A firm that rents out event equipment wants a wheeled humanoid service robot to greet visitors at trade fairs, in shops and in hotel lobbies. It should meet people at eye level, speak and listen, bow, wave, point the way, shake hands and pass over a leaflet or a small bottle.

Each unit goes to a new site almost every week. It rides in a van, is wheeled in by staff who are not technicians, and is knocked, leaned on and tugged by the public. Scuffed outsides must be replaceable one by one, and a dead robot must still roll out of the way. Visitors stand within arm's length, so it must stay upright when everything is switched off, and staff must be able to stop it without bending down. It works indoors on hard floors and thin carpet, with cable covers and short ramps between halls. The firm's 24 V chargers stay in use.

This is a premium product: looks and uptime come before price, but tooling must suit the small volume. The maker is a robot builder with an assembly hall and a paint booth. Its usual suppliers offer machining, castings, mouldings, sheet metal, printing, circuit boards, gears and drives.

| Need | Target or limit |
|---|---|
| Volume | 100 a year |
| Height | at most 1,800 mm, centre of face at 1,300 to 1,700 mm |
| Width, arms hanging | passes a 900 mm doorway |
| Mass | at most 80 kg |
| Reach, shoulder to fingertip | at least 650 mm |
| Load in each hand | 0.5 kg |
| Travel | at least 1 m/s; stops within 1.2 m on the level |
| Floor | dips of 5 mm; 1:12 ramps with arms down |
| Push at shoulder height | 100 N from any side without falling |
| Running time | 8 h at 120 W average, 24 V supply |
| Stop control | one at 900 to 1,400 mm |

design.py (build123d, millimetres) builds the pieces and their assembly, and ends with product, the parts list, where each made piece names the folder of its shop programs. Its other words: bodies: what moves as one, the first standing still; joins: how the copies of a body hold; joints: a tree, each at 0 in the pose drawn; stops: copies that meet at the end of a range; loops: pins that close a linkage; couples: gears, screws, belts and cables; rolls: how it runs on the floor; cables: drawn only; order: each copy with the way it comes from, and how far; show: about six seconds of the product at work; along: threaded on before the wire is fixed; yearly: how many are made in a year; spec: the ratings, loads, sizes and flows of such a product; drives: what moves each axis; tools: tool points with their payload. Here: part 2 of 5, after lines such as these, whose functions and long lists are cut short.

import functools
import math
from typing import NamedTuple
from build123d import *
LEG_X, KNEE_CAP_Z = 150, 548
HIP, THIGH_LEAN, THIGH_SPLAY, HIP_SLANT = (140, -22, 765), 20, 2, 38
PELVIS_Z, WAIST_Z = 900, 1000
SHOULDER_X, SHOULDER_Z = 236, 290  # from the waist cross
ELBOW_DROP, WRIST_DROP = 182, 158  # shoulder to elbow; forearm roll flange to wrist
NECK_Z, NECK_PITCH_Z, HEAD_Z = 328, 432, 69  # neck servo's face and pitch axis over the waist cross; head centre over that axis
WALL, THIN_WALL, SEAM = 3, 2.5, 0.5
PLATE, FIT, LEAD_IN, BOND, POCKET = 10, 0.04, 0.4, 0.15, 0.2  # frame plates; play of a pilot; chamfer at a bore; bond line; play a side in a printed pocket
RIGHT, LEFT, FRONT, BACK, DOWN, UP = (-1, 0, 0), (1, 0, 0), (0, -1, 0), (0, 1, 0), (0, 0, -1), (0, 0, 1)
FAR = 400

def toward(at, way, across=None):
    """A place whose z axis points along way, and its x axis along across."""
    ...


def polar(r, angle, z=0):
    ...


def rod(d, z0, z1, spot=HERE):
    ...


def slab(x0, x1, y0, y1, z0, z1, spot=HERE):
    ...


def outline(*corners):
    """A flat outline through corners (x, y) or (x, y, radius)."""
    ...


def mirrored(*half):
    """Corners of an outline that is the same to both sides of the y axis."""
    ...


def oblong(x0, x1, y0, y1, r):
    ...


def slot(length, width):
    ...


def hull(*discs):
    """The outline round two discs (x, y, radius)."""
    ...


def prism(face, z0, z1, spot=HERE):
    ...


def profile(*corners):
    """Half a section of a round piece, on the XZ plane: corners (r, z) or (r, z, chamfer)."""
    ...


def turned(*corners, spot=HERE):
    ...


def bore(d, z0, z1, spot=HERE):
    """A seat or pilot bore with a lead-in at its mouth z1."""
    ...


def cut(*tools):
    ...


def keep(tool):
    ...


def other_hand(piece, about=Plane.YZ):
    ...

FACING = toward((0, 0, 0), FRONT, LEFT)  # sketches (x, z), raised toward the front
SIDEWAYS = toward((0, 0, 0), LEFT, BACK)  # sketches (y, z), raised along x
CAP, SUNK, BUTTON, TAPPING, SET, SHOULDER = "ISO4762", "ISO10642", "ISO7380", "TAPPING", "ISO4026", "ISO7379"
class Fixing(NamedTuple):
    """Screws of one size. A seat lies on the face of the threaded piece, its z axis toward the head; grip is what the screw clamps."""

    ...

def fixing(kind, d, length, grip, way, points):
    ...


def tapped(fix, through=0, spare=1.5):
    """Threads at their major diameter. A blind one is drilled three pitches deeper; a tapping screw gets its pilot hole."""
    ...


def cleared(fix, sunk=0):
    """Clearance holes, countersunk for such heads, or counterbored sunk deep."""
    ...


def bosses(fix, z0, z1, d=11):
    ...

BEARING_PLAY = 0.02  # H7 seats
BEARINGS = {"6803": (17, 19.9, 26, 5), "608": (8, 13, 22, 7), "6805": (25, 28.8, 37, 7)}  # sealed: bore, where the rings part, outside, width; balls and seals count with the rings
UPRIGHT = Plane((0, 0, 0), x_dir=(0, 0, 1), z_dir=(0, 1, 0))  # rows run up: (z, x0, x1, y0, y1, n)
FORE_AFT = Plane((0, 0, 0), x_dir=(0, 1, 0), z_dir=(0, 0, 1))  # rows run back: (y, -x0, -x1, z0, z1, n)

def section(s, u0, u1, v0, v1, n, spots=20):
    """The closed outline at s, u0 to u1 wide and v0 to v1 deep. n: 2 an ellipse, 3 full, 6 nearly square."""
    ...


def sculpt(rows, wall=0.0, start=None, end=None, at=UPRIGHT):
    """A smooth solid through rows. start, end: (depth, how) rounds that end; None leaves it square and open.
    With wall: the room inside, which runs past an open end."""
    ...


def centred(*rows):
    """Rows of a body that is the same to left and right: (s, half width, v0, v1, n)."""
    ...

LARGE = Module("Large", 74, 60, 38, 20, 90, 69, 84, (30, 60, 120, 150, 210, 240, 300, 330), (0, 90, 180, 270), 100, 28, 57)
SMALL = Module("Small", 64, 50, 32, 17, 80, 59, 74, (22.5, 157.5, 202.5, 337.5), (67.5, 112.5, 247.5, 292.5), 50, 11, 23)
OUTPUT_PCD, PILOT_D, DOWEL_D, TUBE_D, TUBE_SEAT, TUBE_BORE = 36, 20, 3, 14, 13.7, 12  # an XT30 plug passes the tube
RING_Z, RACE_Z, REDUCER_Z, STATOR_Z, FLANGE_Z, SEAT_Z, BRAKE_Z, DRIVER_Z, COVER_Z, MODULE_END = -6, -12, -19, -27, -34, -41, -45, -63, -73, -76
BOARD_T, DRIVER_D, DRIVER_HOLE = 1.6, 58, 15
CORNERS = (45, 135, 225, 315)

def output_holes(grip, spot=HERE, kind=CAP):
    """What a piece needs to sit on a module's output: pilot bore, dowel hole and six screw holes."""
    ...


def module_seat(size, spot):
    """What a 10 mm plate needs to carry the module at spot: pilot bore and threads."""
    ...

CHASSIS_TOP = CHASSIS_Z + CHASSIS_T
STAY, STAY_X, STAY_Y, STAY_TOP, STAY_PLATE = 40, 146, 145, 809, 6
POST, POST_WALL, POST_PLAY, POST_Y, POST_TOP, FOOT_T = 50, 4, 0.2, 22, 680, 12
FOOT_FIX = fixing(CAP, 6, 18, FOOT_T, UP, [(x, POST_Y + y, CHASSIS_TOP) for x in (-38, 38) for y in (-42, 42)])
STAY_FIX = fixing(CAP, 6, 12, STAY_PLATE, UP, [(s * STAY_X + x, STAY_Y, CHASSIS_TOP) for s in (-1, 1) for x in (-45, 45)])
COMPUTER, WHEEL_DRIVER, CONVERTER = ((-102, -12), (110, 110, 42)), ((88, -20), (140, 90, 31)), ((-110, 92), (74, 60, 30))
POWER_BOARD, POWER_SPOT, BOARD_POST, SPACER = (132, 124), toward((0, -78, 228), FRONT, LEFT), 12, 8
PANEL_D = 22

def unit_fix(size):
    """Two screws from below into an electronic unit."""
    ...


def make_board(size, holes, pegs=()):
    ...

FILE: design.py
@functools.cache
def make_panel_part(head, high):
    """A 22 mm panel switch or socket; the panel's face is z = 0."""
    with BuildPart() as part:
        top = [(7, 5), (7, 12), (head / 2, 12), (head / 2, high, 5)] if high > 12 else [(head / 2, 5), (head / 2, high, 0.5)]
        revolve(profile((0, -34), (9, -34), (9, -14), (PANEL_D / 2, -14), (PANEL_D / 2, 0), (14, 0), (14, 5, 1), *top, (0, high)), Axis.Z)
    return part.part


@functools.cache
def make_panel_nut():
    with BuildPart() as nut:
        with BuildSketch():
            RegularPolygon(13.5, 6, major_radius=False)
            Circle(PANEL_D / 2, mode=Mode.SUBTRACT)
        extrude(amount=4)
    return nut.part


# ---------------------------------------------------------------- legs: the left one, about its post's middle plane; the right one is its mirror

POST_FRONT, POST_BACK, ARCH_T = POST_Y - POST / 2, POST_Y + POST / 2, 12
ARCH_Y = POST_FRONT - ARCH_T / 2
SPIGOT_TOP, SHIN_Z, SHIN_SPLIT, THIGH_SEAM, THIGH_SPLIT, HIP_GAP = 178, 215, 45, -108, -11, 39
SOLE = centred((CHASSIS_TOP + SEAM, 62, -96, 110, 4), (170, 61, -92, 108, 3.8))
ANKLE = centred((150, 51, -22, 90, 3.4), (SHIN_Z - 1, 47, -14, 84, 3.4))
ANKLE_BAND_Z, INSTEP = SHIN_Z - 6, (-30, 30, -62, -28, 14)
SHIN = centred((SHIN_Z, 62, -22, 96, 3), (280, 67, -30, 108, 3), (380, 71, -36, 118, 3), (420, 71, -37, 119, 3))
KNEE = centred((355, 70, -35, 116, 3), (400, 71, -31, 119, 3), (460, 70, -12, 120, 3.2), (520, 68, 0, 120, 3.4), (620, 66, 6, 112, 3.4))
KNEE_CAP = centred((350, 42, -25, 60, 2.8), (400, 47, -36, 60, 2.8), (470, 48, -42, 60, 2.8), (KNEE_CAP_Z - 2, 46, -41, 60, 2.8))
THIGH = centred((-305, 68, -58, 36, 3.4), (-255, 69, -62, 44, 3.2), (-190, 69, -66, 58, 3), (-100, 68, -68, 66, 2.8), (-50, 62, -74, 69, 2.9), (58, 58, -76, 70, 3))
CALF_LINE = [(-60, 365), (2, 365, 30), (36, 395, 30), (140, 395)]  # between shin and knee cover, from the side
THIGH_SPOT = Pos(HIP[0] - LEG_X, *HIP[1:]) * Rot(THIGH_LEAN, -THIGH_SPLAY, 0)
DRUM_SPOT = toward((98, ARCH_Y, 828 - PELVIS_Z), (math.sin(math.radians(HIP_SLANT)), 0, -math.cos(math.radians(HIP_SLANT))), BACK)  # in the pelvis; z runs out and down

POST_FIX = Fixing(CAP, 6, 12, POST_WALL + POST_PLAY, [toward((s * (POST / 2 - POST_WALL - POST_PLAY), POST_Y, z), (s, 0, 0)) for s in (-1, 1) for z in (143, 165)])
ANKLE_FIX = fixing(BUTTON, 4, 20, 15, FRONT, [(x, POST_FRONT, z) for x in (-15, 0, 15) for z in (186, 203)])
SHIN_FIX = fixing(CAP, 4, 8, WALL, BACK, [(0, POST_BACK, z) for z in (250, 345)])
SHIN_TIE = fixing(TAPPING, 2.9, 13, WALL + SEAM, BACK, [(x, SHIN_SPLIT, 300) for x in (-42, 42)])
KNEE_FIX = fixing(CAP, 4, 8, WALL, BACK, [(0, POST_BACK, z) for z in (430, 510)])
THIGH_FIX = fixing(CAP, 4, 8, WALL, BACK, [(0, POST_BACK, z) for z in (580, 625)])
NUT_PLATE_SPOT = toward((0, POST_FRONT + POST_WALL, POST_TOP - 20), BACK, LEFT)
ARCH_FIX = fixing(CAP, 5, 25, ARCH_T + POST_WALL, FRONT, [(x, POST_FRONT + POST_WALL, NUT_PLATE_SPOT.position.Z + z) for x in (-13, 13) for z in (-8, 8)])
THIGH_FRONT_FIX = fixing(CAP, 3, 8, WALL, FRONT, [(x, POST_FRONT - ARCH_T, z) for x in (-18, 18) for z in (696, 684)])
THIGH_BACK_FIX = fixing(CAP, 3, 8, WALL, BACK, [(x, POST_FRONT, 696) for x in (-18, 18)])
YOKE_FIX = fixing(CAP, 5, 16, STAY_PLATE, DOWN, [(x, ARCH_Y, STAY_TOP + STAY_PLATE - PELVIS_Z) for x in (-14, 14)])
HIP_FRONT_FIX = fixing(CAP, 3, 8, WALL, FRONT, [(x, POST_FRONT - ARCH_T, z) for x, z in ((74, -66), (68, -88))])
HIP_BACK_FIX = fixing(CAP, 3, 8, WALL, BACK, [(x, POST_FRONT, z) for x, z in ((74, -66), (68, -88))])


@functools.cache
def make_foot():
    spigot = POST / 2 - POST_WALL - POST_PLAY
    base = Pos(0, POST_Y, CHASSIS_TOP)
    with BuildPart() as foot:
        extrude(oblong(-48, 48, -52, 52, 10), FOOT_T)
        extrude(oblong(-spigot, spigot, -spigot, spigot, 4), SPIGOT_TOP - CHASSIS_TOP)
        cut(rod(16, 0, FAR), *cleared(FOOT_FIX.seen_from(base)), *tapped(POST_FIX.seen_from(base), 14))
    return foot.part


POST_SPOT = Pos(0, POST_Y, CHASSIS_TOP + FOOT_T)


@functools.cache
def make_leg_post():
    with BuildPart() as post:
        with BuildSketch():
            Rectangle(POST, POST)
            Rectangle(POST - 2 * POST_WALL, POST - 2 * POST_WALL, mode=Mode.SUBTRACT)
        extrude(amount=POST_TOP - POST_SPOT.position.Z)
        cut(*cleared(POST_FIX.seen_from(POST_SPOT)), *cleared(ARCH_FIX.seen_from(POST_SPOT)))
        cut(*[hole for fix in (ANKLE_FIX, SHIN_FIX, KNEE_FIX, THIGH_FIX) for hole in tapped(fix.seen_from(POST_SPOT), POST_WALL)])
    return post.part


@functools.cache
def make_nut_plate():  # inside the post, whose wall is too thin for the arch's threads
    with BuildPart() as plate:
        extrude(oblong(-20, 20, -16, 16, 4), PLATE)
        cut(*tapped(ARCH_FIX.seen_from(NUT_PLATE_SPOT), PLATE))
    return plate.part


def post_way(play=1):
    return slab(-POST / 2 - play, POST / 2 + play, POST_FRONT - play, POST_BACK + play, 0, 2 * FAR)


@functools.cache
def make_foot_cover():
    with BuildPart() as cover:
        add([sculpt(SOLE, 0, None, (22, "flat")), sculpt(ANKLE)], clean=False)
        cut(sculpt(SOLE, WALL, None, (22, "flat")), sculpt(ANKLE, WALL))
        add(prism(oblong(-34, 34, 177, ANKLE_BAND_Z, 6), -POST_FRONT, ANKLE_FIX.grip - POST_FRONT, FACING), clean=False)  # the ankle plate
        cut(*cleared(ANKLE_FIX, 20), prism(oblong(*INSTEP), SOLE[-1][0] - 0.9, SOLE[-1][0] + 2))  # and the field on the instep
    return cover.part


@functools.cache
def make_ankle_band():
    """The bright plate that closes the shin's foot round the ankle."""
    _, x0, x1, y0, y1, n = SHIN[0]
    foot = ANKLE_BAND_Z + BOND
    with BuildPart() as band:
        extrude(Face(section(foot, x0 + 1.5, x1 - 1.5, y0 + 1.5, y1 - 1.5, n)).moved(UPRIGHT.location), SHIN_Z - SEAM - 0.5 - foot, dir=UP)
        cut(sculpt(ANKLE, -BOND))
    return band.part


def below_calf(lift):
    return prism(outline((-60, 100), *[(y, z + lift, *r) for y, z, *r in CALF_LINE], (140, 100)), -100, 100, SIDEWAYS)


@functools.cache
def shin_shell():
    with BuildPart() as shell:
        add(sculpt(SHIN))
        cut(sculpt(SHIN, WALL).cut(*bosses(SHIN_FIX, 0, 100, 13), *bosses(SHIN_TIE, -100, 100)))
        keep(below_calf(0))
        cut(*cleared(SHIN_FIX, 100), *cleared(SHIN_TIE, 100), *tapped(SHIN_TIE))
    return shell.part


def front_of(y):
    return slab(-FAR, FAR, -FAR, y, -FAR, 3 * FAR)


def half_shell(shell, y, front, ties=None):
    """The front or the back of a shell that is split at y. The bosses of the ties bridge the seam."""
    with BuildPart() as half:
        add(shell, clean=False)
        if front:
            keep(front_of(y))
        else:
            cut(front_of(y + SEAM).cut(*[rod(9, 0, 5, toward((seat.position.X, y, seat.position.Z), BACK)) for seat in ties.seats]) if ties else front_of(y + SEAM))
    return half.part


@functools.cache
def make_shin_front():
    return half_shell(shin_shell(), SHIN_SPLIT, True)


@functools.cache
def make_shin_back():
    return half_shell(shin_shell(), SHIN_SPLIT, False, SHIN_TIE)


def knee_zone(less):
    """From the front: the knee cap, and the lobe that rises on the inner side."""
    return prism(outline((-100, 300), (100, 300), (100, 470 - less), (50 - less, 470 - less, 6 + less), (50 - less, KNEE_CAP_Z - less, 36 - less), (-28 - less, KNEE_CAP_Z - less, 6 + less), (-28 - less, 612 - less, 14 - less), (-100, 612 - less)), -200, 200, FACING)


@functools.cache
def make_left_knee():
    def body(wall):
        return sculpt(KNEE, wall).intersect(knee_zone(wall))[0].fuse(sculpt(KNEE_CAP, wall, None, (30, "flat")))

    with BuildPart() as knee:
        add(body(0), clean=False)
        cut(body(WALL).cut(*bosses(KNEE_FIX, 0, 100, 13)))
        cut(below_calf(SEAM), *cleared(KNEE_FIX, 100), post_way().intersect(slab(-50, 50, -50, 80, 518, 600))[0])
    return knee.part


@functools.cache
def make_right_knee():
    return other_hand(make_left_knee())


@functools.cache
def thigh_shell():
    """In the thigh's own frame, about the hip."""
    fixes = [fix.seen_from(THIGH_SPOT) for fix in (THIGH_FIX, THIGH_FRONT_FIX, THIGH_BACK_FIX)]
    with BuildPart() as shell:
        add(sculpt(THIGH, 0, None, (58, "barrel")))
        cut(sculpt(THIGH, THIN_WALL, None, (58, "barrel")).cut(*bosses(fixes[0], 0, 100, 13), *bosses(fixes[1], 0, 100, 10), *bosses(fixes[2], 0, 100, 10)))
        cut(*[hole for fix in fixes for hole in cleared(fix, 120)])
    return shell.part


@functools.cache
def make_left_thigh():
    with BuildPart() as thigh:
        add(thigh_shell(), clean=False)
        keep(prism(outline((-100, THIGH_SEAM), (-100, -225), (-62, -225), (-56, -300, 40), (38, -300, 44), (56, -225), (100, -225), (100, THIGH_SEAM)), -100, 100, SIDEWAYS))
        cut(knee_zone(-1).moved(THIGH_SPOT.inverse()))
    return thigh.part


@functools.cache
def hip_fork():
    with BuildPart() as fork:
        add(thigh_shell(), clean=False)
        cut(slab(-100, 100, -100, 100, -FAR, THIGH_SEAM + SEAM), prism(oblong(-HIP_GAP, HIP_GAP, -56, 100, 12), -100, 100, SIDEWAYS))
    return fork.part


@functools.cache
def make_left_thigh_front():
    return half_shell(hip_fork(), THIGH_SPLIT, True)


@functools.cache
def make_left_thigh_back():
    return half_shell(hip_fork(), THIGH_SPLIT, False)


@functools.cache
def make_right_thigh():
    return other_hand(make_left_thigh())


@functools.cache
def make_right_thigh_front():
    return other_hand(make_left_thigh_front())


@functools.cache
def make_right_thigh_back():
    return other_hand(make_left_thigh_back())


STAY_LENGTH = STAY_TOP - CHASSIS_TOP - STAY_PLATE


@functools.cache
def make_stay():
    with BuildPart() as stay:
        with BuildSketch():
            RectangleRounded(STAY, STAY, 4)
            RectangleRounded(STAY - 4, STAY - 4, 2, mode=Mode.SUBTRACT)
        extrude(amount=STAY_LENGTH)
    return stay.part


@functools.cache
def make_stay_foot():
    with BuildPart() as foot:
        extrude(oblong(-54, 54, -26, 26, 8), STAY_PLATE)
        cut(rod(8, 0, STAY_PLATE), *cleared(STAY_FIX.some(2, 2).seen_from(Pos(STAY_X, STAY_Y, CHASSIS_TOP))))  # the middle hole vents the tube
    return foot.part


@functools.cache
def make_stay_yoke():
    with BuildPart() as yoke:
        extrude(outline(*mirrored((24, ARCH_Y - 10, 4), (24, STAY_Y - 25, 20), (STAY_X + 25, STAY_Y - 25, 8), (STAY_X + 25, STAY_Y + 25, 8))), STAY_PLATE, dir=UP)
        cut(*cleared(YOKE_FIX.seen_from(Pos(0, 0, STAY_TOP - PELVIS_Z))))
    return yoke.part


# ---------------------------------------------------------------- pelvis, about a point on the waist's axis

PELVIS = centred((-113, 48, -76, 62, 2.4), (-76, 90, -106, 88, 2.4), (-50, 120, -118, 98, 2.5), (-10, 145, -125, 106, 2.6), (16, 138, -118, 102, 2.6), (45, 118, -102, 92, 2.6))
HIP_DRUM = ((-34, -58, 58, -58, 58, 2), (14, -58, 58, -58, 58, 2), (50, -46, 46, -40, 68, 2.4), (112, -32, 32, -4, 72, 2.8))
WAIST_YAW = Pos(0, 0, 47) * Rot(0, 0, 90)
PELVIS_PLATE_Z = WAIST_YAW.position.Z + FLANGE_Z - PLATE
HIP_SPOT = Pos(LEG_X, 0, -PELVIS_Z) * THIGH_SPOT
HIP_AXIS = HIP_SPOT * FACING  # z runs forward along the hip barrel
ARCH_SPOT = toward((0, POST_FRONT, 0), FRONT, LEFT)
ARCH = [(0, -58), (45, -58, 14), (45, PELVIS_PLATE_Z), (76, PELVIS_PLATE_Z), (76, -42, 10), (160, -126, 40), (175, -180, 40), (175, -256, 5), (125, -256, 5), (125, -190, 40), (108, -142, 40), (50, STAY_TOP + STAY_PLATE - PELVIS_Z, 12), (0, STAY_TOP + STAY_PLATE - PELVIS_Z)]
# Two gussets behind the arch's ears spread the pelvis plate's eight screws over 51 mm: the waist's peak of 84 N m pulls a screw with 0.7 kN
GUSSET_X, GUSSET = 61, (53, 54)  # reach behind the arch, and depth under the plate
GUSSET_SPOTS = [Pos(s * GUSSET_X - PLATE / 2, POST_FRONT, PELVIS_PLATE_Z) * SIDEWAYS for s in (-1, 1)]
GUSSET_FIX = fixing(CAP, 5, 25, ARCH_T, FRONT, [(s * GUSSET_X, POST_FRONT, PELVIS_PLATE_Z - z) for s in (-1, 1) for z in (9, GUSSET[1] - 9)])
GUSSET_TOP_FIX = fixing(CAP, 5, 20, PLATE, UP, [(s * GUSSET_X, y, PELVIS_PLATE_Z) for s in (-1, 1) for y in (23, 42)])
PELVIS_PLATE_FIX = fixing(CAP, 5, 20, PLATE, UP, [(s * GUSSET_X + x, ARCH_Y, PELVIS_PLATE_Z) for s in (-1, 1) for x in (-9, 9)])
PELVIS_FIX = fixing(CAP, 3, 8, WALL, BACK, [(x, 54, PELVIS_PLATE_Z + PLATE / 2) for x in (-50, 50)])
PELVIS_TIE = fixing(TAPPING, 2.9, 13, WALL, FRONT, [(x, ARCH_Y, 12) for x in (-124, 124)])


def both_sides(fix):
    return [fix, fix._replace(seats=[Pos(-2 * seat.position.X, 0, 0) * seat for seat in fix.seats])]


@functools.cache
def make_hip_arch():
    with BuildPart() as arch:
        extrude(outline(*mirrored(*ARCH[1:-1])), ARCH_T, dir=UP)
        legs = [Pos(s * LEG_X, 0, -PELVIS_Z) for s in (-1, 1)]
        cut(*[hole for leg in legs for hole in cleared(ARCH_FIX.moved(leg).seen_from(ARCH_SPOT))])
        cut(*[hole for fix in (*[THIGH_FRONT_FIX.moved(leg) for leg in legs], *both_sides(HIP_FRONT_FIX)) for hole in tapped(fix.seen_from(ARCH_SPOT), ARCH_T)])
        cut(*tapped(PELVIS_PLATE_FIX.seen_from(ARCH_SPOT)), *cleared(GUSSET_FIX.seen_from(ARCH_SPOT)), *tapped(YOKE_FIX.seen_from(ARCH_SPOT)), *[rod(26, 0, ARCH_T, Pos(s * 124, -112)) for s in (-1, 1)])
    return arch.part


@functools.cache
def make_pelvis_gusset():
    (reach, depth), base = GUSSET, GUSSET_SPOTS[0]
    with BuildPart() as gusset:
        extrude(outline((0, 0), (0, -depth), (19, -depth, 8), (reach, -17, 8), (reach, 0)), PLATE, dir=UP)
        cut(*tapped(GUSSET_FIX.some(0, 2).seen_from(base)), *tapped(GUSSET_TOP_FIX.some(0, 2).seen_from(base)))
    return gusset.part


@functools.cache
def make_pelvis_plate():
    base = Pos(0, 0, PELVIS_PLATE_Z)
    with BuildPart() as plate:
        extrude(oblong(-78, 78, -54, 54, 20), PLATE)
        cut(*module_seat(LARGE, base.inverse() * WAIST_YAW), *cleared(PELVIS_PLATE_FIX.seen_from(base)), *cleared(GUSSET_TOP_FIX.seen_from(base)), *tapped(PELVIS_FIX.seen_from(base)))
    return plate.part


def hip_body(wall):
    """The slanting drum, the shoulder that runs down from it, and the barrel between the thigh's cheeks."""
    drum = sculpt(HIP_DRUM, wall, None, (30, "dome"), Plane(DRUM_SPOT * UPRIGHT.location))
    cheeks = [rod(126 + 2 * wall, z, z + 60, HIP_AXIS) for z in (HIP_GAP - 1.5 - wall, wall + 1.5 - HIP_GAP - 60)]
    under = slab(-100, 100, -100, 100, -200, wall - 50, HIP_SPOT)
    return drum.cut(under).fuse(rod(104 - 2 * wall, -60, 60, HIP_AXIS)).cut(*cheeks)


@functools.cache
def hip_shell():
    with BuildPart() as shell:
        add(hip_body(0))
        cut(hip_body(WALL).cut(*bosses(HIP_FRONT_FIX, 0, 80, 10), *bosses(HIP_BACK_FIX, 0, 80, 10)))
        cut(slab(100, 180, POST_FRONT - ARCH_T - 1, POST_FRONT + 14, -220, -158), slab(0, 50, POST_FRONT - ARCH_T - 1, POST_FRONT + 1, -87, -40), *cleared(HIP_FRONT_FIX, 100), *cleared(HIP_BACK_FIX, 100))  # the arch and the cable pass here
        cut(rod(134, -60, 6 - HIP_GAP, HIP_AXIS).intersect(front_of(POST_FRONT + 1))[0])
    return shell.part


HIP_BAND = (18, 36, -30, 84)  # the bright band on the barrel: from and to along it; where it starts round it, and its sweep


@functools.cache
def make_hip_band():
    z0, z1, _, sweep = HIP_BAND
    with BuildPart() as band:
        revolve(profile((52 + BOND, z0), (54.5, z0, 0.8), (54.5, z1, 0.8), (52 + BOND, z1)), Axis.Z, sweep)
    return band.part


@functools.cache
def make_left_hip_front():
    return half_shell(hip_shell(), ARCH_Y, True)


@functools.cache
def make_left_hip_back():
    return half_shell(hip_shell(), ARCH_Y, False)


@functools.cache
def make_right_hip_front():
    return other_hand(make_left_hip_front())


@functools.cache
def make_right_hip_back():
    return other_hand(make_left_hip_back())


PELVIS_ENDS = ((18, "dome"), (12, "flat"))
HIP_EDGE, HIP_TRIM = -26, 16  # along the drum: where the coloured shell ends; width of the bright trim


def hip_opening(along):
    """All that lies beyond that slanting plane, outside the crotch."""
    return rod(FAR, along, 200, DRUM_SPOT).cut(slab(-FAR, 27, -FAR, FAR, -FAR, FAR))


def pelvis_body(wall):
    dish = turned((72 - wall, 46), (78 - wall / 2, 35 - wall), (88 + wall / 2, 35 - wall), (102 + wall, 46), spot=Pos(0, -2, 0))
    pockets = [prism(oblong(s * 139 - 22 - wall, s * 139 + 22 + wall, -1 - wall, 25 + wall, 4 + wall), 44 - wall, 130, FACING) for s in (-1, 1)]  # round the two screws of its front
    return sculpt(PELVIS, wall, *PELVIS_ENDS).cut(dish, *pockets)


@functools.cache
def pelvis_shell():
    with BuildPart() as shell:
        add(pelvis_body(0))
        cut(pelvis_body(WALL).cut(*bosses(PELVIS_FIX, 0, 100), *bosses(PELVIS_TIE, -100, 100)))
        openings = [hip_opening(HIP_EDGE), rod(118, -36, 100, DRUM_SPOT)]
        cut(*openings, *[opening.mirror(Plane.YZ) for opening in openings])
        cut(rod(104, 0, 100), *cleared(PELVIS_FIX, 100), *cleared(PELVIS_TIE, 100), *tapped(PELVIS_TIE))
    return shell.part


@functools.cache
def make_pelvis_front():
    with BuildPart() as front:
        add(half_shell(pelvis_shell(), ARCH_Y, True), clean=False)
        cut(slab(-26, 26, ARCH_Y - 12, 0, -100, -80))
    return front.part


@functools.cache
def make_pelvis_back():
    with BuildPart() as back:
        add(half_shell(pelvis_shell(), ARCH_Y, False, PELVIS_TIE), clean=False)
        cut(slab(-FAR, FAR, -FAR, FAR, -FAR, STAY_TOP + STAY_PLATE + 1 - PELVIS_Z))  # it slides on over the stays' yoke
    return back.part

@functools.cache
def make_left_hip_trim():
    with BuildPart() as trim:
        add(sculpt(PELVIS, 0, *PELVIS_ENDS))
        keep(rod(FAR, HIP_EDGE + BOND, HIP_EDGE + HIP_TRIM, DRUM_SPOT))
        cut(sculpt(PELVIS, WALL, *PELVIS_ENDS).intersect(rod(FAR, HIP_EDGE - 5, HIP_EDGE + HIP_TRIM - WALL, DRUM_SPOT))[0].cut(slab(-FAR, 30, -FAR, FAR, -FAR, FAR)))
        cut(rod(118, -60, 60, DRUM_SPOT), slab(-FAR, 27 + BOND, -FAR, FAR, -FAR, FAR), slab(-FAR, FAR, ARCH_Y - 22, FAR, -FAR, FAR))
    return trim.part


@functools.cache
def make_right_hip_trim():
    return other_hand(make_left_hip_trim())


# ---------------------------------------------------------------- waist and torso, about the waist's cross

TABLE_Z = WAIST_YAW.position.Z + PELVIS_Z - WAIST_Z
TABLE_TOP = TABLE_Z + PLATE
CROSS, CROSS_BORE, PIVOT_GAP = (33, 31, 10), 18, 0.2  # half length, half depth, half height
# Half of each pivot's shoulder is let into an H7 seat in the cross, which takes the bending: 120 MPa at the drives' peak of 1.2 kN.
# The thread only keeps it in, and is tightened to 4 N m
PIVOT_D, PIVOT_LET_IN = 8, 10
PIVOT_SEAT, NECK_SEAT = (BEARINGS[number][2] + BEARING_PLAY for number in ("608", "6805"))
LUG_Y, SPINE_X = CROSS[1] + PIVOT_GAP, CROSS[0] + PIVOT_GAP
CRANK_AT, WAIST_CRANK, CRANK_T = (28, 140), 34, 8  # y and z of the crank modules; crank radius and thickness
ROD_Y, ROD_POST_X, ROD_POST_T = CRANK_AT[0] + WAIST_CRANK, 63, 12
CRANK_X = SPINE_X + PLATE - FLANGE_Z
SHELF_Z, SHELF_X, SHELF_Y = 225, 106, 62
PITCH_X = SHELF_X + PLATE - FLANGE_Z  # the shoulder pitch module's output
CAMERA, CAMERA_Y, CAMERA_Z = (90, 25, 25), -99, 292
# Behind its bezel the depth camera looks down. With 58 degrees of view it sees the floor from 1.08 m before the front caster on;
# from 1.2 m/s the robot stops in 0.96 m, with 0.2 s of delay
CAMERA_TILT, CAMERA_SUNK = 20, 3
CAMERA_SPOT = toward((0, CAMERA_Y - CAMERA[2] + CAMERA_SUNK, CAMERA_Z), FRONT, LEFT) * Rot(CAMERA_TILT, 0, 0) * Pos(0, 0, -CAMERA[2])


class Linkage(NamedTuple):
    """A bought push rod with a ball stud at each end; the key sockets in the balls are left out"""

    ball: float
    eye: float  # width
    neck: float
    collar: float
    stud: float  # thread
    threaded: float
    reach: float  # from the stud's collar to the ball's middle
    upper: tuple
    lower: tuple

    @property
    def length(self):
        return math.dist(self.upper, self.lower)


STUD_REACH = 15  # the modules' peak, 680 N on a rod, bends a stud's neck with 90 MPa
WAIST_ROD = Linkage(16, 8, 10, 14, 8, 8, STUD_REACH, (CRANK_X + CRANK_T + STUD_REACH, ROD_Y, CRANK_AT[1]), (ROD_POST_X + ROD_POST_T + STUD_REACH, ROD_Y, 0))
LUG_SPOTS = [Rot(0, 0, a) * toward((0, -LUG_Y, 0), FRONT, LEFT) for a in (0, 180)]
ROD_POST_SPOTS = [Pos(x, ROD_Y, 0) * SIDEWAYS for x in (-ROD_POST_X - ROD_POST_T, ROD_POST_X)]
SPINE_SPOTS = [Pos(x, 0, 0) * SIDEWAYS for x in (-SPINE_X - PLATE, SPINE_X)]
CRANK_SPOTS = [toward((s * CRANK_X, *CRANK_AT), (s, 0, 0), FRONT) for s in (-1, 1)]
PITCH_SPOTS = [toward((s * PITCH_X, 0, SHOULDER_Z), (s, 0, 0), DOWN) for s in (-1, 1)]
SHOULDER_PLATE_SPOTS = [Rot(0, 0, a) * Pos(SHELF_X, 0, SHOULDER_Z) * SIDEWAYS for a in (180, 0)]

LUG_FIX = fixing(SUNK, 5, 20, PLATE, DOWN, [(x, s * (LUG_Y + PLATE / 2), TABLE_TOP) for s in (-1, 1) for x in (-20, 20)])
CAP_FIX = fixing(CAP, 4, 8, 1.5, UP, [(x, -20, PLATE) for x in (-15, 15)])  # on a lug
ROD_POST_FIX = fixing(SUNK, 5, 20, PLATE, DOWN, [(s * (ROD_POST_X + ROD_POST_T / 2), ROD_Y + y, TABLE_TOP) for s in (-1, 1) for y in (-8, 8)])
CROSS_FIX = Fixing(SHOULDER, 6, 11, 0, [toward(p, p) * Pos(0, 0, -PIVOT_LET_IN) for p in ((0, -CROSS[1], 0), (0, CROSS[1], 0), (-CROSS[0], 0, 0), (CROSS[0], 0, 0))])
GUARD_FIX = fixing(CAP, 3, 8, WALL, UP, [polar(54, a, FLANGE_Z) for a in (-50, 50)])
SPINE_FIX = fixing(SUNK, 5, 20, PLATE, UP, [(s * (SPINE_X + PLATE / 2), y, SHELF_Z) for s in (-1, 1) for y in (-10, 20, 50)])
SHOULDER_PLATE_FIX = Fixing(CAP, 5, 16, 5, [toward((s * SHELF_X, y, SHELF_Z + PLATE / 2), (s, 0, 0)) for s in (-1, 1) for y in (-22, 22)])
NECK_PLATE_FIX = Fixing(CAP, 4, 12, 5, [toward((s * SHELF_X, y, NECK_Z + PLATE / 2), (s, 0, 0)) for s in (-1, 1) for y in (-7, 7)])
COLLAR_FIX = fixing(CAP, 3, 8, WALL, UP, [polar(52.5, a, 0) for a in (0, 180, 270)])
TRIM_FIX = fixing(CAP, 3, 8, WALL, FRONT, [(SHELF_X + PLATE / 2, -57, SHOULDER_Z + z) for z in (-16, 16)])
CHEST_FIX = fixing(CAP, 4, 10, WALL, BACK, [(x, SHELF_Y, SHELF_Z + PLATE / 2) for x in (-70, 70)] + [(s * (SPINE_X + PLATE / 2), 74, 120) for s in (-1, 1)])
CHEST_TIE = fixing(TAPPING, 2.9, 13, WALL + SEAM, BACK, [(x, 0, 352) for x in (-68, 68)])
FLANK_X, FLANK_Z = 108, (162, 196)
FLANK_TIE = fixing(TAPPING, 2.9, 13, WALL, FRONT, [(s * FLANK_X, 0, z) for s in (-1, 1) for z in FLANK_Z])
BRACKET_FIX = fixing(CAP, 4, 12, 4, FRONT, [(x, -SHELF_Y, SHELF_Z + PLATE / 2) for x in (-46, 46)])
CAMERA_FIX = fixing(CAP, 3, 8, 4, DOWN, [(x, 0, 0) for x in (-22.5, 22.5)]).moved(CAMERA_SPOT)
CONTROLLER, CONTROLLER_SPOT = (112, 80, 32), Pos(0, 18, SHELF_Z + PLATE)
CONTROLLER_FIX = unit_fix(CONTROLLER)._replace(length=16, grip=PLATE)
# A tray on the spines' front edges carries the servos' converter and the chest board
SPINE_FRONT, TRAY, TRAY_T = -22, (58, 62, 220), 1.5  # half width, foot, top
TRAY_SPOT = toward((0, SPINE_FRONT, 0), FRONT, LEFT)
TRAY_FIX = fixing(BUTTON, 4, 8, TRAY_T, FRONT, [(s * (SPINE_X + PLATE / 2), SPINE_FRONT, z) for s in (-1, 1) for z in (68, 200)])
SERVO_CONVERTER_SPOT = TRAY_SPOT * Pos(0, 104, TRAY_T)
CHEST_BOARD, CHEST_BOARD_SPOT = (112, 70), TRAY_SPOT * Pos(0, 184, TRAY_T + SPACER)
CHEST_HOLES = [(x, y) for x in (-51, 51) for y in (-30, 30)]
CHEST_BOARD_FIX = fixing(BUTTON, 3, 5, BOARD_T, UP, [(*p, 0) for p in CHEST_HOLES]).moved(CHEST_BOARD_SPOT)
SPACER_FIX = fixing(BUTTON, 3, 5, TRAY_T, DOWN, [(*p, -SPACER) for p in CHEST_HOLES]).moved(CHEST_BOARD_SPOT)
CHEST_SOCKETS = {"Trunk": (1, -28), "Cranks": (20, -27), "Converter": (38, -24), "Logic": (-24, -26), "Stop button": (-44, -6), "Right arm": (-22, 12), "Left arm": (22, 12), "Controller": (0, 12), "Neck pitch": (-8, 28), "Neck yaw": (6, 28), "Head": (36, 12)}
CHEST_STOP_SPOT = toward((0, 108.5, 195), BACK, LEFT)  # a second stop button, at the height of a standing person's hand
SPEAKER_SPOTS = [toward((s * 78, -28, SHELF_Z), DOWN, BACK) for s in (-1, 1)]
SPEAKER_FIX = fixing(CAP, 3, 8, 2, UP, [(x, 0, 0) for x in (-27, 27)])
NECK_COLLAR_FIX = fixing(CAP, 3, 8, WALL, UP, [(x, 0, NECK_Z + PLATE) for x in (-53, 53)])


def pivot_seat():
    """The seat of a 608 bearing in a 10 mm lug, open to its top face."""
    return [bore(PIVOT_SEAT, PLATE - 7.2, PLATE), rod(16, 0, PLATE)]


@functools.cache
def make_turntable():
    base = Pos(0, 0, TABLE_Z)
    with BuildPart() as table:
        with BuildSketch() as plan:
            Circle(70)
            add(outline(*mirrored((44, -48), (24, -86, 8))))  # the tongue
            add(outline(*mirrored((40, 0), (ROD_POST_X + ROD_POST_T + 3, ROD_Y - 18, 8), (ROD_POST_X + ROD_POST_T + 3, ROD_Y + 17, 8))))
            fillet(plan.vertices().filter_by(lambda v: abs(math.hypot(v.X, v.Y) - 70) < 0.01 and abs(v.Y) > 10), 12)
        extrude(amount=PLATE)
        cut(*output_holes(PLATE, Rot(0, 0, 90)), *cleared(LUG_FIX.seen_from(base)), *cleared(ROD_POST_FIX.seen_from(base)))
    return table.part


@functools.cache
def make_waist_lug():
    with BuildPart() as lug:
        extrude(outline(*mirrored((27, TABLE_TOP), (27, TABLE_TOP + 16, 6), (17, -10, 20), (17, 17, 16))), PLATE, dir=UP)
        cut(*pivot_seat(), *tapped(LUG_FIX.some(0, 2).seen_from(LUG_SPOTS[0])), *tapped(CAP_FIX, PLATE))
    return lug.part


@functools.cache
def make_bearing_cap():
    with BuildPart() as cap:
        extrude(outline(*mirrored((24, -26, 4), (15, -8, 20), (15, 15, 14))), CAP_FIX.grip, dir=UP)
        cut(rod(19, 0, CAP_FIX.grip), *cleared(CAP_FIX.moved(Pos(0, 0, -PLATE))))
    return cap.part


@functools.cache
def make_rod_post():
    with BuildPart() as post:
        extrude(outline(*mirrored((15, TABLE_TOP), (9, 9, 8))), ROD_POST_T, dir=UP)
        cut(rod(WAIST_ROD.stud, 0, ROD_POST_T), *tapped(ROD_POST_FIX.some(2, 2).seen_from(ROD_POST_SPOTS[1])))
    return post.part


@functools.cache
def make_waist_cross():
    x, y, z = CROSS
    with BuildPart() as cross:
        extrude(outline(*mirrored((10, -y, 1), (10, -18, 4), (20, -10, 4), (x, -10, 1), (x, 10, 1), (20, 10, 4), (10, 18, 4), (10, y, 1))), z, both=True)
        cut(rod(CROSS_BORE, -z, z), *[bore(PIVOT_D, 0, PIVOT_LET_IN, seat) for seat in CROSS_FIX.seats], *tapped(CROSS_FIX, 16))
    return cross.part


@functools.cache
def make_left_spine():
    base = SPINE_SPOTS[1]
    with BuildPart() as spine:
        extrude(outline((-17, -17, 16), (17, -17, 16), (20, 40, 30), (74, 95, 20), (74, 160, 20), (62, SHELF_Z), (SPINE_FRONT, SHELF_Z), (SPINE_FRONT, 60, 30)), PLATE, dir=UP)
        cut(*pivot_seat(), *module_seat(SMALL, base.inverse() * CRANK_SPOTS[1]), prism(oblong(-6, 46, 184, 204, 8), 0, PLATE), prism(hull((-2, 48, 7), (10, 84, 14)), 0, PLATE))
        cut(*tapped(SPINE_FIX.some(3, 3).seen_from(base)), *tapped(CHEST_FIX.some(3, 1).seen_from(base)), *tapped(TRAY_FIX.some(2, 2).seen_from(base)), *tapped(GUARD_FIX.moved(CRANK_SPOTS[1]).seen_from(base), PLATE))
    return spine.part


@functools.cache
def make_right_spine():
    return other_hand(make_left_spine(), Plane.XY.offset(PLATE / 2))


@functools.cache
def make_chest_tray():
    half, foot, top = TRAY
    with BuildPart() as tray:
        extrude(oblong(-half, half, foot, top, 6), TRAY_T)
        cut(*[hole for fix in (TRAY_FIX, SPACER_FIX, unit_fix(CONVERTER[1]).moved(SERVO_CONVERTER_SPOT)) for hole in cleared(fix.seen_from(TRAY_SPOT))])
    return tray.part


def make_chest_board():
    return make_board(CHEST_BOARD, tuple(CHEST_HOLES))


@functools.cache
def make_waist_crank():
    with BuildPart() as crank:
        extrude(hull((0, 0, OUTPUT_PCD / 2 + 7), (-WAIST_CRANK, 0, 11)), CRANK_T, dir=UP)
        cut(*output_holes(CRANK_T, kind=SUNK), rod(WAIST_ROD.stud, 0, CRANK_T, Pos(-WAIST_CRANK, 0)))
    return crank.part


@functools.cache
def make_crank_guard():
    """Keeps fingers from between crank and rod; the stud's neck runs in a slot that is narrower than a finger, and its collar goes in by a keyhole."""
    r, top, face, swing = WAIST_CRANK + 12.5, CRANK_T + 2.7, 1.5, 72
    with BuildPart() as guard:
        revolve(profile((r, FLANGE_Z), (r + THIN_WALL, FLANGE_Z), (r + THIN_WALL, top + face, 2), (0, top + face), (0, top), (r, top)), Axis.Z)
        add(bosses(GUARD_FIX, 0, WALL, 14))
        with BuildSketch(Plane.XY.offset(top)):
            SlotArc(Edge.make_three_point_arc(*[polar(WAIST_CRANK, 180 + a) for a in (-swing, 0, swing)]), WAIST_ROD.neck + 1.2)
            with Locations((-WAIST_CRANK, 0)):
                Circle(WAIST_ROD.collar / 2 + 0.3)
        extrude(amount=face, mode=Mode.SUBTRACT)
        cut(*cleared(GUARD_FIX))
    return guard.part


@functools.cache
def make_ball_stud(linkage):
    """About the ball's middle; the thread points to -z."""
    neck, collar, end = linkage.neck / 2, -linkage.reach, -linkage.reach - linkage.threaded
    with BuildPart() as stud:
        Sphere(linkage.ball / 2)
        revolve(profile((0, 0), (neck, 0), (neck, collar + 2, 0.1 * linkage.neck), (linkage.collar / 2, collar + 2), (linkage.collar / 2, collar), (linkage.stud / 2, collar), (linkage.stud / 2, end, 0.3), (0, end)), Axis.Z)
    return stud.part


@functools.cache
def make_push_rod(linkage):
    """From the upper ball's middle down -z; the eyes face x."""
    eye, ends = 0.75 * linkage.ball, (0, -linkage.length)
    with BuildPart() as push_rod:
        add([rod(2 * eye, -linkage.eye / 2, linkage.eye / 2, toward((0, 0, z), LEFT)) for z in ends])
        add(rod(0.8 * linkage.eye, ends[1] + eye - 1, 1 - eye))
        with Locations(*[(0, 0, z) for z in ends]):
            Sphere(linkage.ball / 2 + 0.04, rotation=(0, 90, 0), mode=Mode.SUBTRACT)
    return push_rod.part


@functools.cache
def make_shelf():
    base = Pos(0, 0, SHELF_Z)
    with BuildPart() as shelf:
        extrude(outline(*mirrored((88, -SHELF_Y, 10), (SHELF_X, -34), (SHELF_X, 34), (88, SHELF_Y, 10))), PLATE, dir=UP)
        cut(prism(oblong(-30, 30, -56, -26, 8), 0, PLATE), *[prism(oblong(s * 72 - 13, s * 72 + 13, 6, 42, 8), 0, PLATE) for s in (-1, 1)])
        cut(*cleared(SPINE_FIX.seen_from(base)), *cleared(CONTROLLER_FIX.moved(CONTROLLER_SPOT).seen_from(base)), *[hole for spot in SPEAKER_SPOTS for hole in tapped(SPEAKER_FIX.moved(spot).seen_from(base), PLATE)])
        cut(*[hole for fix in (SHOULDER_PLATE_FIX, CHEST_FIX.some(0, 2), BRACKET_FIX) for hole in tapped(fix.seen_from(base))])
    return shelf.part


@functools.cache
def make_shoulder_plate():
    base = SHOULDER_PLATE_SPOTS[1]
    foot, top = SHELF_Z - 3 - SHOULDER_Z, NECK_Z + PLATE + 2 - SHOULDER_Z
    with BuildPart() as plate:
        extrude(outline(*mirrored((32, foot, 3), (57, -24, 8), (57, 24, 8), (26, top, 6))), PLATE, dir=UP)
        cut(*module_seat(LARGE, base.inverse() * PITCH_SPOTS[1]), *cleared(SHOULDER_PLATE_FIX.some(2, 2).seen_from(base), 6), *cleared(NECK_PLATE_FIX.some(2, 2).seen_from(base), 6))
        cut(*tapped(COLLAR_FIX.moved(Pos(0, 0, PLATE)), PLATE), *[hole for turn in (0, 180) for hole in tapped(TRIM_FIX.seen_from(base).moved(Pos(0, 0, PLATE / 2) * Rot(0, turn, 0) * Pos(0, 0, -PLATE / 2)))])
    return plate.part


COLLAR_D, COLLAR_L = 124, 47


@functools.cache
def make_shoulder_collar():
    r = COLLAR_D / 2
    with BuildPart() as collar:
        revolve(profile((48, 0), (r, 0), (r, COLLAR_L, 2.5), (49.5, COLLAR_L, 1), (49.5, COLLAR_L - WALL), (r - WALL, COLLAR_L - WALL, 1.5), (r - WALL, WALL), (48, WALL)), Axis.Z)
        cut(*cleared(COLLAR_FIX, COLLAR_L))
    return collar.part


CHEST = centred((35, 84, -80, 78, 2.8), (60, 99, -99, 90, 2.8), (100, 113, -115, 100, 2.8), (150, 124, -125, 105, 2.8), (215, 136, -130, 108, 2.9), (280, 143, -127, 106, 3), (380, 143, -108, 96, 3))
CHEST_TOP, TRIM_SEAM = (60, "dome"), 340
BEZEL, BEZEL_SPOT = (104, 36), toward((0, CAMERA_Y, CAMERA_Z), FRONT, LEFT)


def crank_pods(wall):
    """Two blisters on the back keep fingers from the waist cranks and the upper eyes of their rods."""
    pods = [prism(oblong(20 + wall, 83 - wall, 86 + wall, 190 - wall, 28 - wall), x + wall, x + 75 - wall, SIDEWAYS) for x in (-113, 38)]
    return [pod.fillet(8 - wall, pod.edges().group_by(Axis.X)[-k]) for k, pod in enumerate(pods)]


@functools.cache
def chest_shell():
    trims = both_sides(TRIM_FIX)
    webs = [slab(s * (FLANK_X + 16) - 16, s * (FLANK_X + 16) + 16, -14, 14, z - 2, z + 2) for s in (-1, 1) for z in FLANK_Z]
    posts = [*bosses(CHEST_FIX, 0, 70, 12), *bosses(CHEST_TIE, -140, 140), *bosses(FLANK_TIE, -16, 140), *webs, *bosses(trims[0], 0, 70, 10), *bosses(trims[1], 0, 70, 10)]
    with BuildPart() as shell:
        add(sculpt(CHEST, 0, None, CHEST_TOP))
        add([*crank_pods(0), rod(44, -8, 0, CHEST_STOP_SPOT)], clean=False)
        cut(sculpt(CHEST, WALL, None, CHEST_TOP).cut(*posts))
        cut(*[pod.cut(*posts) for pod in crank_pods(WALL)], rod(36, -12, -WALL, CHEST_STOP_SPOT), rod(PANEL_D + 0.4, -5, 1, CHEST_STOP_SPOT))
        cut(*[rod(COLLAR_D + 1, PLATE - SEAM, 60, spot) for spot in SHOULDER_PLATE_SPOTS], rod(94, 340, FAR), prism(slot(BEZEL[0] + 2 * BOND, BEZEL[1] + 2 * BOND), 0, 50, BEZEL_SPOT))
        cut(*[prism(oblong(s * 94 - 40, s * 94 + 40, 0, 104, 14), -130, -22, FACING) for s in (-1, 1)], *[prism(slot(70, 4), 0, 30, toward((0, 90, z), BACK, LEFT)) for z in range(255, 296, 10)])  # for the rods; vents
        cut(*cleared(CHEST_FIX, 70), *cleared(CHEST_TIE, 140), *tapped(CHEST_TIE), *cleared(FLANK_TIE, 140), *tapped(FLANK_TIE), *cleared(trims[0], 70), *cleared(trims[1], 70))
    return shell.part


def trim_zone(grow):
    """Round the front of the left shoulder, where the bright trim is let in."""
    return prism(outline((132 - grow, 240 - grow), (170, 240 - grow), (170, FAR), (104 - grow, FAR), (88 - grow, 330, 60), (86 - grow, 262 - grow, 34)), 20 - grow, 200, FACING)


def bib_zone(grow):
    """From above: the tongue of the neck collar, which is let into the chest."""
    return prism(outline(*mirrored((38 + grow, -14), (38 + grow, -44, 10), (26 + grow, -76 - grow, 8 + grow))), 345, FAR)


@functools.cache
def make_chest_front():
    breastbone = prism(outline(*mirrored((52, 380), (24, 345, 6))), 50, 140, FACING)  # a shallow field below the tongue
    with BuildPart() as front:
        add(half_shell(chest_shell(), 0, True), clean=False)
        cut(breastbone.cut(sculpt(CHEST, 1, None, CHEST_TOP)))
        cut(trim_zone(SEAM), trim_zone(SEAM).mirror(Plane.YZ), bib_zone(SEAM))
    return front.part


@functools.cache
def make_chest_back():
    with BuildPart() as back:
        add(half_shell(chest_shell(), 0, False, CHEST_TIE._replace(seats=CHEST_TIE.seats + FLANK_TIE.seats)), clean=False)
        cut(*[prism(oblong(s * 94 - 26, s * 94 + 26, 0, 76, 4), -24, 6, FACING) for s in (-1, 1)])  # lets it slide on past the rods
    return back.part


@functools.cache
def make_left_shoulder_trim():
    with BuildPart() as trim:
        add(chest_shell(), clean=False)
        keep(trim_zone(0))
        cut(slab(80, 180, -200, 0, TRIM_SEAM - 0.6, TRIM_SEAM + 0.6).cut(sculpt(CHEST, 1, None, CHEST_TOP)))
    return trim.part


@functools.cache
def make_right_shoulder_trim():
    return other_hand(make_left_shoulder_trim())


@functools.cache
def make_camera_bezel():
    with BuildPart() as bezel:
        add(prism(slot(*BEZEL), 19, 28))
        fillet(bezel.edges().group_by(Axis.Z)[-1], 2)
        cut(prism(slot(CAMERA[0] + 1, CAMERA[1] + 1), 0, 30))
        cut(prism(slot(CAMERA[0] + 0.6, CAMERA[1] + 0.6), 0, CAMERA[2], BEZEL_SPOT.inverse() * CAMERA_SPOT))
    return bezel.part


@functools.cache
def make_depth_camera():
    with BuildPart() as camera:
        add(prism(slot(*CAMERA[:2]), 0, CAMERA[2]))
        cut(*bosses(CAMERA_FIX.seen_from(CAMERA_SPOT), -6, 0, 3), *[rod(d, CAMERA[2] - 1, 30, Pos(x, 0)) for x, d in ((-32, 9), (-12, 11), (18, 9), (32, 8))])
    return camera.part


@functools.cache
def make_camera_bracket():
    def behind_camera(up, back=0):
        return tuple((CAMERA_SPOT * Pos(0, up, -back)).position)[1:]

    foot = SHELF_Z
    with BuildPart() as bracket:
        add(prism(outline((-SHELF_Y, foot), (-SHELF_Y, foot + 24), behind_camera(-20, 4), behind_camera(10, 4), behind_camera(10), behind_camera(-21), (-SHELF_Y - 4, foot + 20), (-SHELF_Y - 4, foot)), -32, 32, SIDEWAYS))
        add(slab(-54, 54, -SHELF_Y - 4, -SHELF_Y, foot, foot + 12))
        add([prism(outline((-SHELF_Y - 4, foot), (-SHELF_Y - 4, foot + 20), behind_camera(-21), behind_camera(-40)), x - 2, x + 2, SIDEWAYS) for x in (-30, 30)])
        cut(*cleared(BRACKET_FIX), *cleared(CAMERA_FIX))
    return bracket.part


@functools.cache
def make_speaker():
    with BuildPart() as speaker:
        extrude(oblong(-31, 31, -8, 8, 4), 2)
        extrude(oblong(-22, 22, -15, 15, 4), 17)
        cut(*cleared(SPEAKER_FIX), prism(slot(36, 22), 15, 17))
    return speaker.part


# ---------------------------------------------------------------- bus servos: the horn's axis is z, the case lies under z = 0 and runs toward +x


class Servo(NamedTuple):
    name: str
    width: float
    length: float
    depth: float
    axis: float  # from the end of the case
    horn: float
    horn_high: float
    horn_screw: float

    def case_fix(self, grip, length):
        return fixing(CAP, 2.5, length, grip, UP, [(self.length - self.axis - 7, s * (self.width / 2 - 4), 0) for s in (-1, 1)])

    def horn_fix(self, grip, length):
        return fixing(CAP, self.horn_screw, length, grip, UP, [polar(self.horn / 2 - 4, a, self.horn_high) for a in CORNERS])

    def plan(self, play=0):
        return oblong(-self.axis - play, self.length - self.axis + play, -self.width / 2 - play, self.width / 2 + play, 4 + play)


NECK_SERVO = Servo("Neck", 33.5, 58.5, 44, 13.75, 24, 3, 2.5)
WRIST_SERVO = Servo("Wrist", 28.5, 46.5, 34, 11.25, 20, 5, 2)
HORN_GRIP = 5.5  # the head frame's cheeks, on the pitch servo's horn and idler


@functools.cache
def make_servo_case(servo):
    with BuildPart() as case:
        add(prism(servo.plan(), -servo.depth, 0))
        chamfer(case.edges().group_by(Axis.Z)[0], 1)
        cut(rod(6.1, -servo.depth, 0), *bosses(servo.case_fix(0, 0), -6, 0, 2.5))
    return case.part


def idler_fix(servo):
    return servo.horn_fix(HORN_GRIP, 8).moved(Pos(0, 0, -servo.depth) * Rot(180, 0, 0))


@functools.cache
def make_servo_horn(servo, idler=False):
    end = -servo.depth - servo.horn_high
    tail = [(3, -servo.depth - 0.1), (servo.horn / 2, -servo.depth - 0.1), (servo.horn / 2, end), (0, end)] if idler else [(3, -servo.depth), (0, -servo.depth)]
    with BuildPart() as horn:
        revolve(profile((0, servo.horn_high), (servo.horn / 2, servo.horn_high), (servo.horn / 2, 0.1), (3, 0.1), *tail), Axis.Z)
        cut(*tapped(servo.horn_fix(0, 0), servo.horn_high), *(tapped(idler_fix(servo), servo.horn_high) if idler else []))
    return horn.part


# ---------------------------------------------------------------- neck and head

NECK_D, NECK_TOP, NECK_HUB = 62, NECK_PITCH_Z - 30, (28.4, 27.5)  # the hub: across, long
NECK_YAW_SPOT = toward((0, 0, NECK_Z), UP, FRONT)
NECK_PITCH_SPOT = toward((NECK_SERVO.depth / 2, 0, NECK_PITCH_Z), LEFT, DOWN)
NECK_CASE_FIX, NECK_HORN_FIX, TILT_CASE_FIX, TILT_HORN_FIX = NECK_SERVO.case_fix(PLATE, 14), NECK_SERVO.horn_fix(NECK_HUB[1], 30), NECK_SERVO.case_fix(2.5, 6), NECK_SERVO.horn_fix(HORN_GRIP, 8)
NECK_CABLE_Y = NECK_D / 2 + 3.5


@functools.cache
def make_neck_plate():
    base = Pos(0, 0, NECK_Z)
    with BuildPart() as plate:
        extrude(outline(*mirrored((30, -46, 14), (62, -24, 20), (SHELF_X, -24), (SHELF_X, 24), (62, 24, 20), (30, 46, 14))), PLATE, dir=UP)
        cut(bore(NECK_SEAT, PLATE - 7, PLATE), rod(32, 0, PLATE), prism(slot(18, 10), 0, PLATE, Pos(0, NECK_CABLE_Y)), *[prism(oblong(s * 75 - 13, s * 75 + 13, -10, 10, 6), 0, PLATE) for s in (-1, 1)])
        cut(*cleared(NECK_CASE_FIX.moved(NECK_YAW_SPOT).seen_from(base)), *tapped(NECK_PLATE_FIX.seen_from(base)), *tapped(NECK_COLLAR_FIX.seen_from(base), PLATE))
    return plate.part


@functools.cache
def make_neck_hub():
    """About the yaw servo's face; its shoulder stands on the bearing's inner ring."""
    foot, shank, r = NECK_SERVO.horn_high, (BEARINGS["6805"][0] - FIT) / 2, NECK_HUB[0] / 2
    with BuildPart() as hub:
        revolve(profile((0, foot), (shank, foot, LEAD_IN), (shank, PLATE), (r, PLATE), (r, foot + NECK_HUB[1], LEAD_IN), (0, foot + NECK_HUB[1])), Axis.Z)
        cut(*cleared(NECK_HORN_FIX))
    return hub.part


@functools.cache
def make_neck():
    """About the yaw servo's face."""
    socket, deep = NECK_HUB[0] / 2 + BOND, NECK_SERVO.horn_high + NECK_HUB[1]
    top, seat = NECK_TOP - NECK_Z, Pos(0, 0, -NECK_Z) * NECK_PITCH_SPOT
    with BuildPart() as neck:
        revolve(profile((socket, PLATE + 4, 0.8), (21, PLATE + 4), (NECK_D / 2, PLATE + 22), (NECK_D / 2, top, 1.5), (12, top), (12, deep), (socket, deep)), Axis.Z)
        cut(prism(NECK_SERVO.plan(POCKET), -NECK_SERVO.depth - 0.3, 0, seat), *cleared(TILT_CASE_FIX.moved(seat), 10))
    return neck.part


@functools.cache
def make_neck_collar():
    """About the neck plate's top face."""
    with BuildPart() as collar:
        revolve(profile((38.5, 0), (41.5, 0), (41.5, 34), (46.5, 36), (46.5, 39), (38.5, 40, 1)), Axis.Z)
        tongue = sculpt(CHEST, 0, None, CHEST_TOP).intersect(bib_zone(0))[0].cut(sculpt(CHEST, WALL, None, CHEST_TOP), rod(86, 0, FAR))
        add(tongue.moved(Pos(0, 0, -NECK_Z - PLATE)), clean=False)
        add([prism(oblong(s * 49 - 9, s * 49 + 9, -7, 7, 4), 0, WALL) for s in (-1, 1)])
        cut(*cleared(NECK_COLLAR_FIX.moved(Pos(0, 0, -NECK_Z - PLATE))), prism(oblong(-20, 20, -44, -32, 2), 0, 4))
    return collar.part


# The head, about its middle
HEAD = centred((-96, 109, -89, 89, 3), (-78, 119, -95, 95, 3), (-58, 125, -98, 98, 2.9), (-28, 127, -99, 99, 2.9), (12, 125, -97, 97, 2.8), (44, 118, -91, 90, 2.7), (112, 104, -80, 78, 2.6))
HEAD_END, HEAD_SPLIT = (56, "dome"), -46
FACE_Y, FACE_R, VISOR, VISOR_T, BEZEL_W = -91, 400, (106, 81), 3, 6.5  # crown of the face, its radius; half sizes of the visor
VISOR_SUNK, FRAME_Y, SCREEN = 1.5, -56, (165, 100, 6)
HEAD_FIX = fixing(TAPPING, 2.9, 16, 2 * WALL, BACK, [(x, FRAME_Y, z) for x in (-97, 97) for z in (-34, 34)])
TILT_SPOT = Pos(0, 0, -NECK_PITCH_Z - HEAD_Z) * NECK_PITCH_SPOT
MICROPHONE_SPOT, FAN_SPOT, FACE_CAMERA_SPOT = Pos(0, -10, 74), toward((0, 24, -6), BACK, LEFT), toward((0, FRAME_Y, 62), FRONT, LEFT)
MICROPHONE_FIX = fixing(TAPPING, 2.2, 6.5, BOARD_T, UP, [(x, 0, 0) for x in (-24, 24)])
FAN_FIX = fixing(TAPPING, 2.9, 16, 10, UP, [(s * 16, s * 16, 0) for s in (-1, 1)])


def face_ball(depth):
    """All that lies more than depth behind the curved face."""
    r, rim = FACE_R - depth, 170
    crown = FACE_Y + depth
    arc = [(x, FACE_Y + FACE_R - math.sqrt(r * r - x * x), 0) for x in (0, rim / 2, rim)]
    edge = Wire([Edge.make_three_point_arc(*arc), *Wire.make_polygon([arc[2], (rim, 200, 0), (0, 200, 0), (0, crown, 0)], close=False).edges()])
    return Solid.revolve(Face(edge), 360, Axis.Y)


def face_outline(grow):
    return Solid.extrude(Face(section(-120, -VISOR[0] - grow, VISOR[0] + grow, -VISOR[1] - grow, VISOR[1] + grow, 3)), (60, 0, 0)).moved(FORE_AFT.location)


@functools.cache
def head_shell():
    floor = VISOR_SUNK + VISOR_T + BOND
    with BuildPart() as shell:
        add(sculpt(HEAD, 0, None, HEAD_END, FORE_AFT))
        keep(face_ball(0))
        cut(sculpt(HEAD, WALL, None, HEAD_END, FORE_AFT).intersect(face_ball(floor + THIN_WALL))[0].cut(*bosses(HEAD_FIX, -30, 0), *bosses(HEAD_FIX, WALL, 180)))
        cut(face_outline(BEZEL_W + 2).cut(face_ball(floor)))
        cut(prism(oblong(-78, 78, -44, 44, 3), -FRAME_Y + 8, 100, FACING), rod(12, 8, 40, FACE_CAMERA_SPOT), prism(oblong(-36, 36, HEAD_SPLIT - 8, 54, 22), -120, -70))
        cut(*tapped(HEAD_FIX), *cleared(HEAD_FIX._replace(grip=WALL).moved(Pos(0, WALL, 0)), 180))
        cut(*[prism(slot(50, 3), 0, 30, toward((0, 95, z), BACK, LEFT)) for z in (-21, -14, -7, 0, 7)], *[rod(2, 80, 110, Pos(polar(24, a)) * Pos(0, -10)) for a in CORNERS])  # vents and microphone holes
    return shell.part


def head_zone(y):
    """All before the seam; the back shell's pillars reach on past it to the frame."""
    return front_of(y).cut(*bosses(HEAD_FIX, WALL / 2, 30, 13))


@functools.cache
def make_head_front():
    with BuildPart() as front:
        add(head_shell(), clean=False)
        keep(head_zone(HEAD_SPLIT))
    return front.part


@functools.cache
def make_head_back():
    with BuildPart() as back:
        add(head_shell(), clean=False)
        cut(head_zone(HEAD_SPLIT + SEAM))
    return back.part


@functools.cache
def make_visor():
    with BuildPart() as visor:
        add(face_outline(0))
        keep(face_ball(VISOR_SUNK))
        cut(face_ball(VISOR_SUNK + VISOR_T))
    return visor.part


@functools.cache
def make_visor_bezel():
    with BuildPart() as bezel:
        add(face_outline(BEZEL_W))
        keep(face_ball(0))
        cut(face_ball(VISOR_SUNK + VISOR_T), face_outline(0.4))
    return bezel.part


@functools.cache
def make_head_frame():
    cheek, bridge = NECK_SERVO.depth / 2 + NECK_SERVO.horn_high, 25 - HEAD_Z
    side = outline((-15, -HEAD_Z - 15, 14), (15, -HEAD_Z - 15, 14), (24, bridge), (24, 18), (FRAME_Y, 50), (FRAME_Y, bridge), (-20, bridge))
    with BuildPart() as frame:
        add(prism(outline(*mirrored((84, -52, 6), (104, -40, 6), (104, 40, 6), (84, 52, 6), (30, 52), (30, 74))), -FRAME_Y - WALL, -FRAME_Y, FACING))
        add([prism(side, x, x + HORN_GRIP, SIDEWAYS) for x in (-cheek - HORN_GRIP, cheek)])
        add([slab(-cheek, cheek, FRAME_Y, 24, bridge, bridge + WALL), slab(-cheek, cheek, 17, 24, bridge, 18), slab(-30, 30, FRAME_Y, 0, 68, 74)])
        cut(*[prism(oblong(s * 54 - 20, s * 54 + 20, -36, 36, 8), 50, 60, FACING) for s in (-1, 1)], *[prism(oblong(-42, 6, -30, 14, 8), x, x + HORN_GRIP, SIDEWAYS) for x in (-cheek - HORN_GRIP, cheek)], rod(36, -8, 0, FAN_SPOT), rod(18, -50, -30, Pos(0, -27)))
        cut(*cleared(TILT_HORN_FIX.moved(TILT_SPOT)), *cleared(idler_fix(NECK_SERVO).moved(TILT_SPOT)), *cleared(HEAD_FIX._replace(grip=WALL)), *tapped(MICROPHONE_FIX.moved(MICROPHONE_SPOT)), *tapped(FAN_FIX.moved(FAN_SPOT)))
    return frame.part


@functools.cache
def make_screen():
    with BuildPart() as screen:
        extrude(oblong(-SCREEN[0] / 2, SCREEN[0] / 2, -SCREEN[1] / 2, SCREEN[1] / 2, 2), SCREEN[2])
    return screen.part


HUB, HUB_SPOT = (44, 30, 8), toward((0, FRAME_Y + WALL, 8), BACK, LEFT)


@functools.cache
def make_usb_hub():
    with BuildPart() as hub:
        extrude(oblong(-HUB[0] / 2, HUB[0] / 2, -HUB[1] / 2, HUB[1] / 2, 2), HUB[2])
    return hub.part


@functools.cache
def make_face_camera():
    with BuildPart() as camera:
        extrude(oblong(-19, 19, -8, 8, 1), 5)
        add(rod(10, 5, 22))
    return camera.part


@functools.cache
def make_microphones():
    with BuildPart() as array:
        add([rod(62, 0, BOARD_T), slab(-8, 8, -8, 8, 0, 4), *[rod(6, 0, 5, Pos(polar(24, a))) for a in CORNERS]])
        cut(*cleared(MICROPHONE_FIX))
    return array.part


@functools.cache
def make_fan():
    with BuildPart() as fan:
        extrude(oblong(-20, 20, -20, 20, 3), 10)
        cut(rod(37, 0, 10), *cleared(FAN_FIX))
        add([rod(18, 0, 10), *[slab(-19, 19, -1, 1, 0, 2, Rot(0, 0, a)) for a in (0, 90)]])
    return fan.part


# ---------------------------------------------------------------- arms: both are built of the same pieces

BARREL_SPOT = Pos(0, 0, PLATE / 2 - FLANGE_Z)  # a module in a joint plate, whose middle plane is z = 0
FORK_GAP, FORK_SLOT, CHEEK_T = BARREL_SPOT.position.Z, 36, 6  # from the joint's middle to a cheek, and to its cover
SHOULDER_DROP, FOREARM_DROP = 93, 108  # from a fork's axis to the underside of its carrier
COVER_LAP, RIM_Z, RIM_H = 5.5, -14, 12  # a fork's cover reaches past its carrier, to the rim of the arm ring
DISC_T, DISH_T, FOOT_HALF, FOOT_W, NOTCH_DEPTH = 10, 6, 33, 12, 14
FOOT_MIDDLE, FOOT_DOWEL, DOWEL_PROUD = FOOT_HALF - FOOT_W / 2, (4, 10), 4.5
CHEEK_DOWEL_X = 12  # two such dowels in each drive cheek lead the joint's torque into the carrier

SHOULDER_REACH = SHOULDER_X - PITCH_X - DISC_T
ELBOW_REACH = ELBOW_DROP - SHOULDER_DROP + FLANGE_Z - DISH_T
FORK_AXIS = toward((0, -BARREL_SPOT.position.Z, 0), FRONT, DOWN)  # the output, in the frame of a fork that hangs down -z
CHEEK_SPOTS = [Rot(0, 0, a) * toward((0, -FORK_GAP, 0), FRONT, DOWN) for a in (0, 180)]
SHOULDER_COVER = centred((-COVER_LAP - SHOULDER_DROP, 57.5, -57.5, 57.5, 2), (-60, 60, -60, 60, 2.3), (-25, 60, -61, 61, 2.7), (57, 58, -61, 61, 3))
ELBOW_COVER = centred((-COVER_LAP - FOREARM_DROP, 57, -57, 57, 2), (-70, 57, -59, 59, 2.1), (-30, 52, -63, 63, 2.5), (46, 46, -64, 64, 2.8))
BARREL_FIX = Fixing(BUTTON, 3, 8, WALL, [toward((-54, s * FOOT_HALF, 0), (0, s, 0)) for s in (-1, 1)])
ELBOW_PLATE_SPOT = toward((0, 0, 0), LEFT, DOWN)
TONGUE_R, TONGUE_W = 47, 34
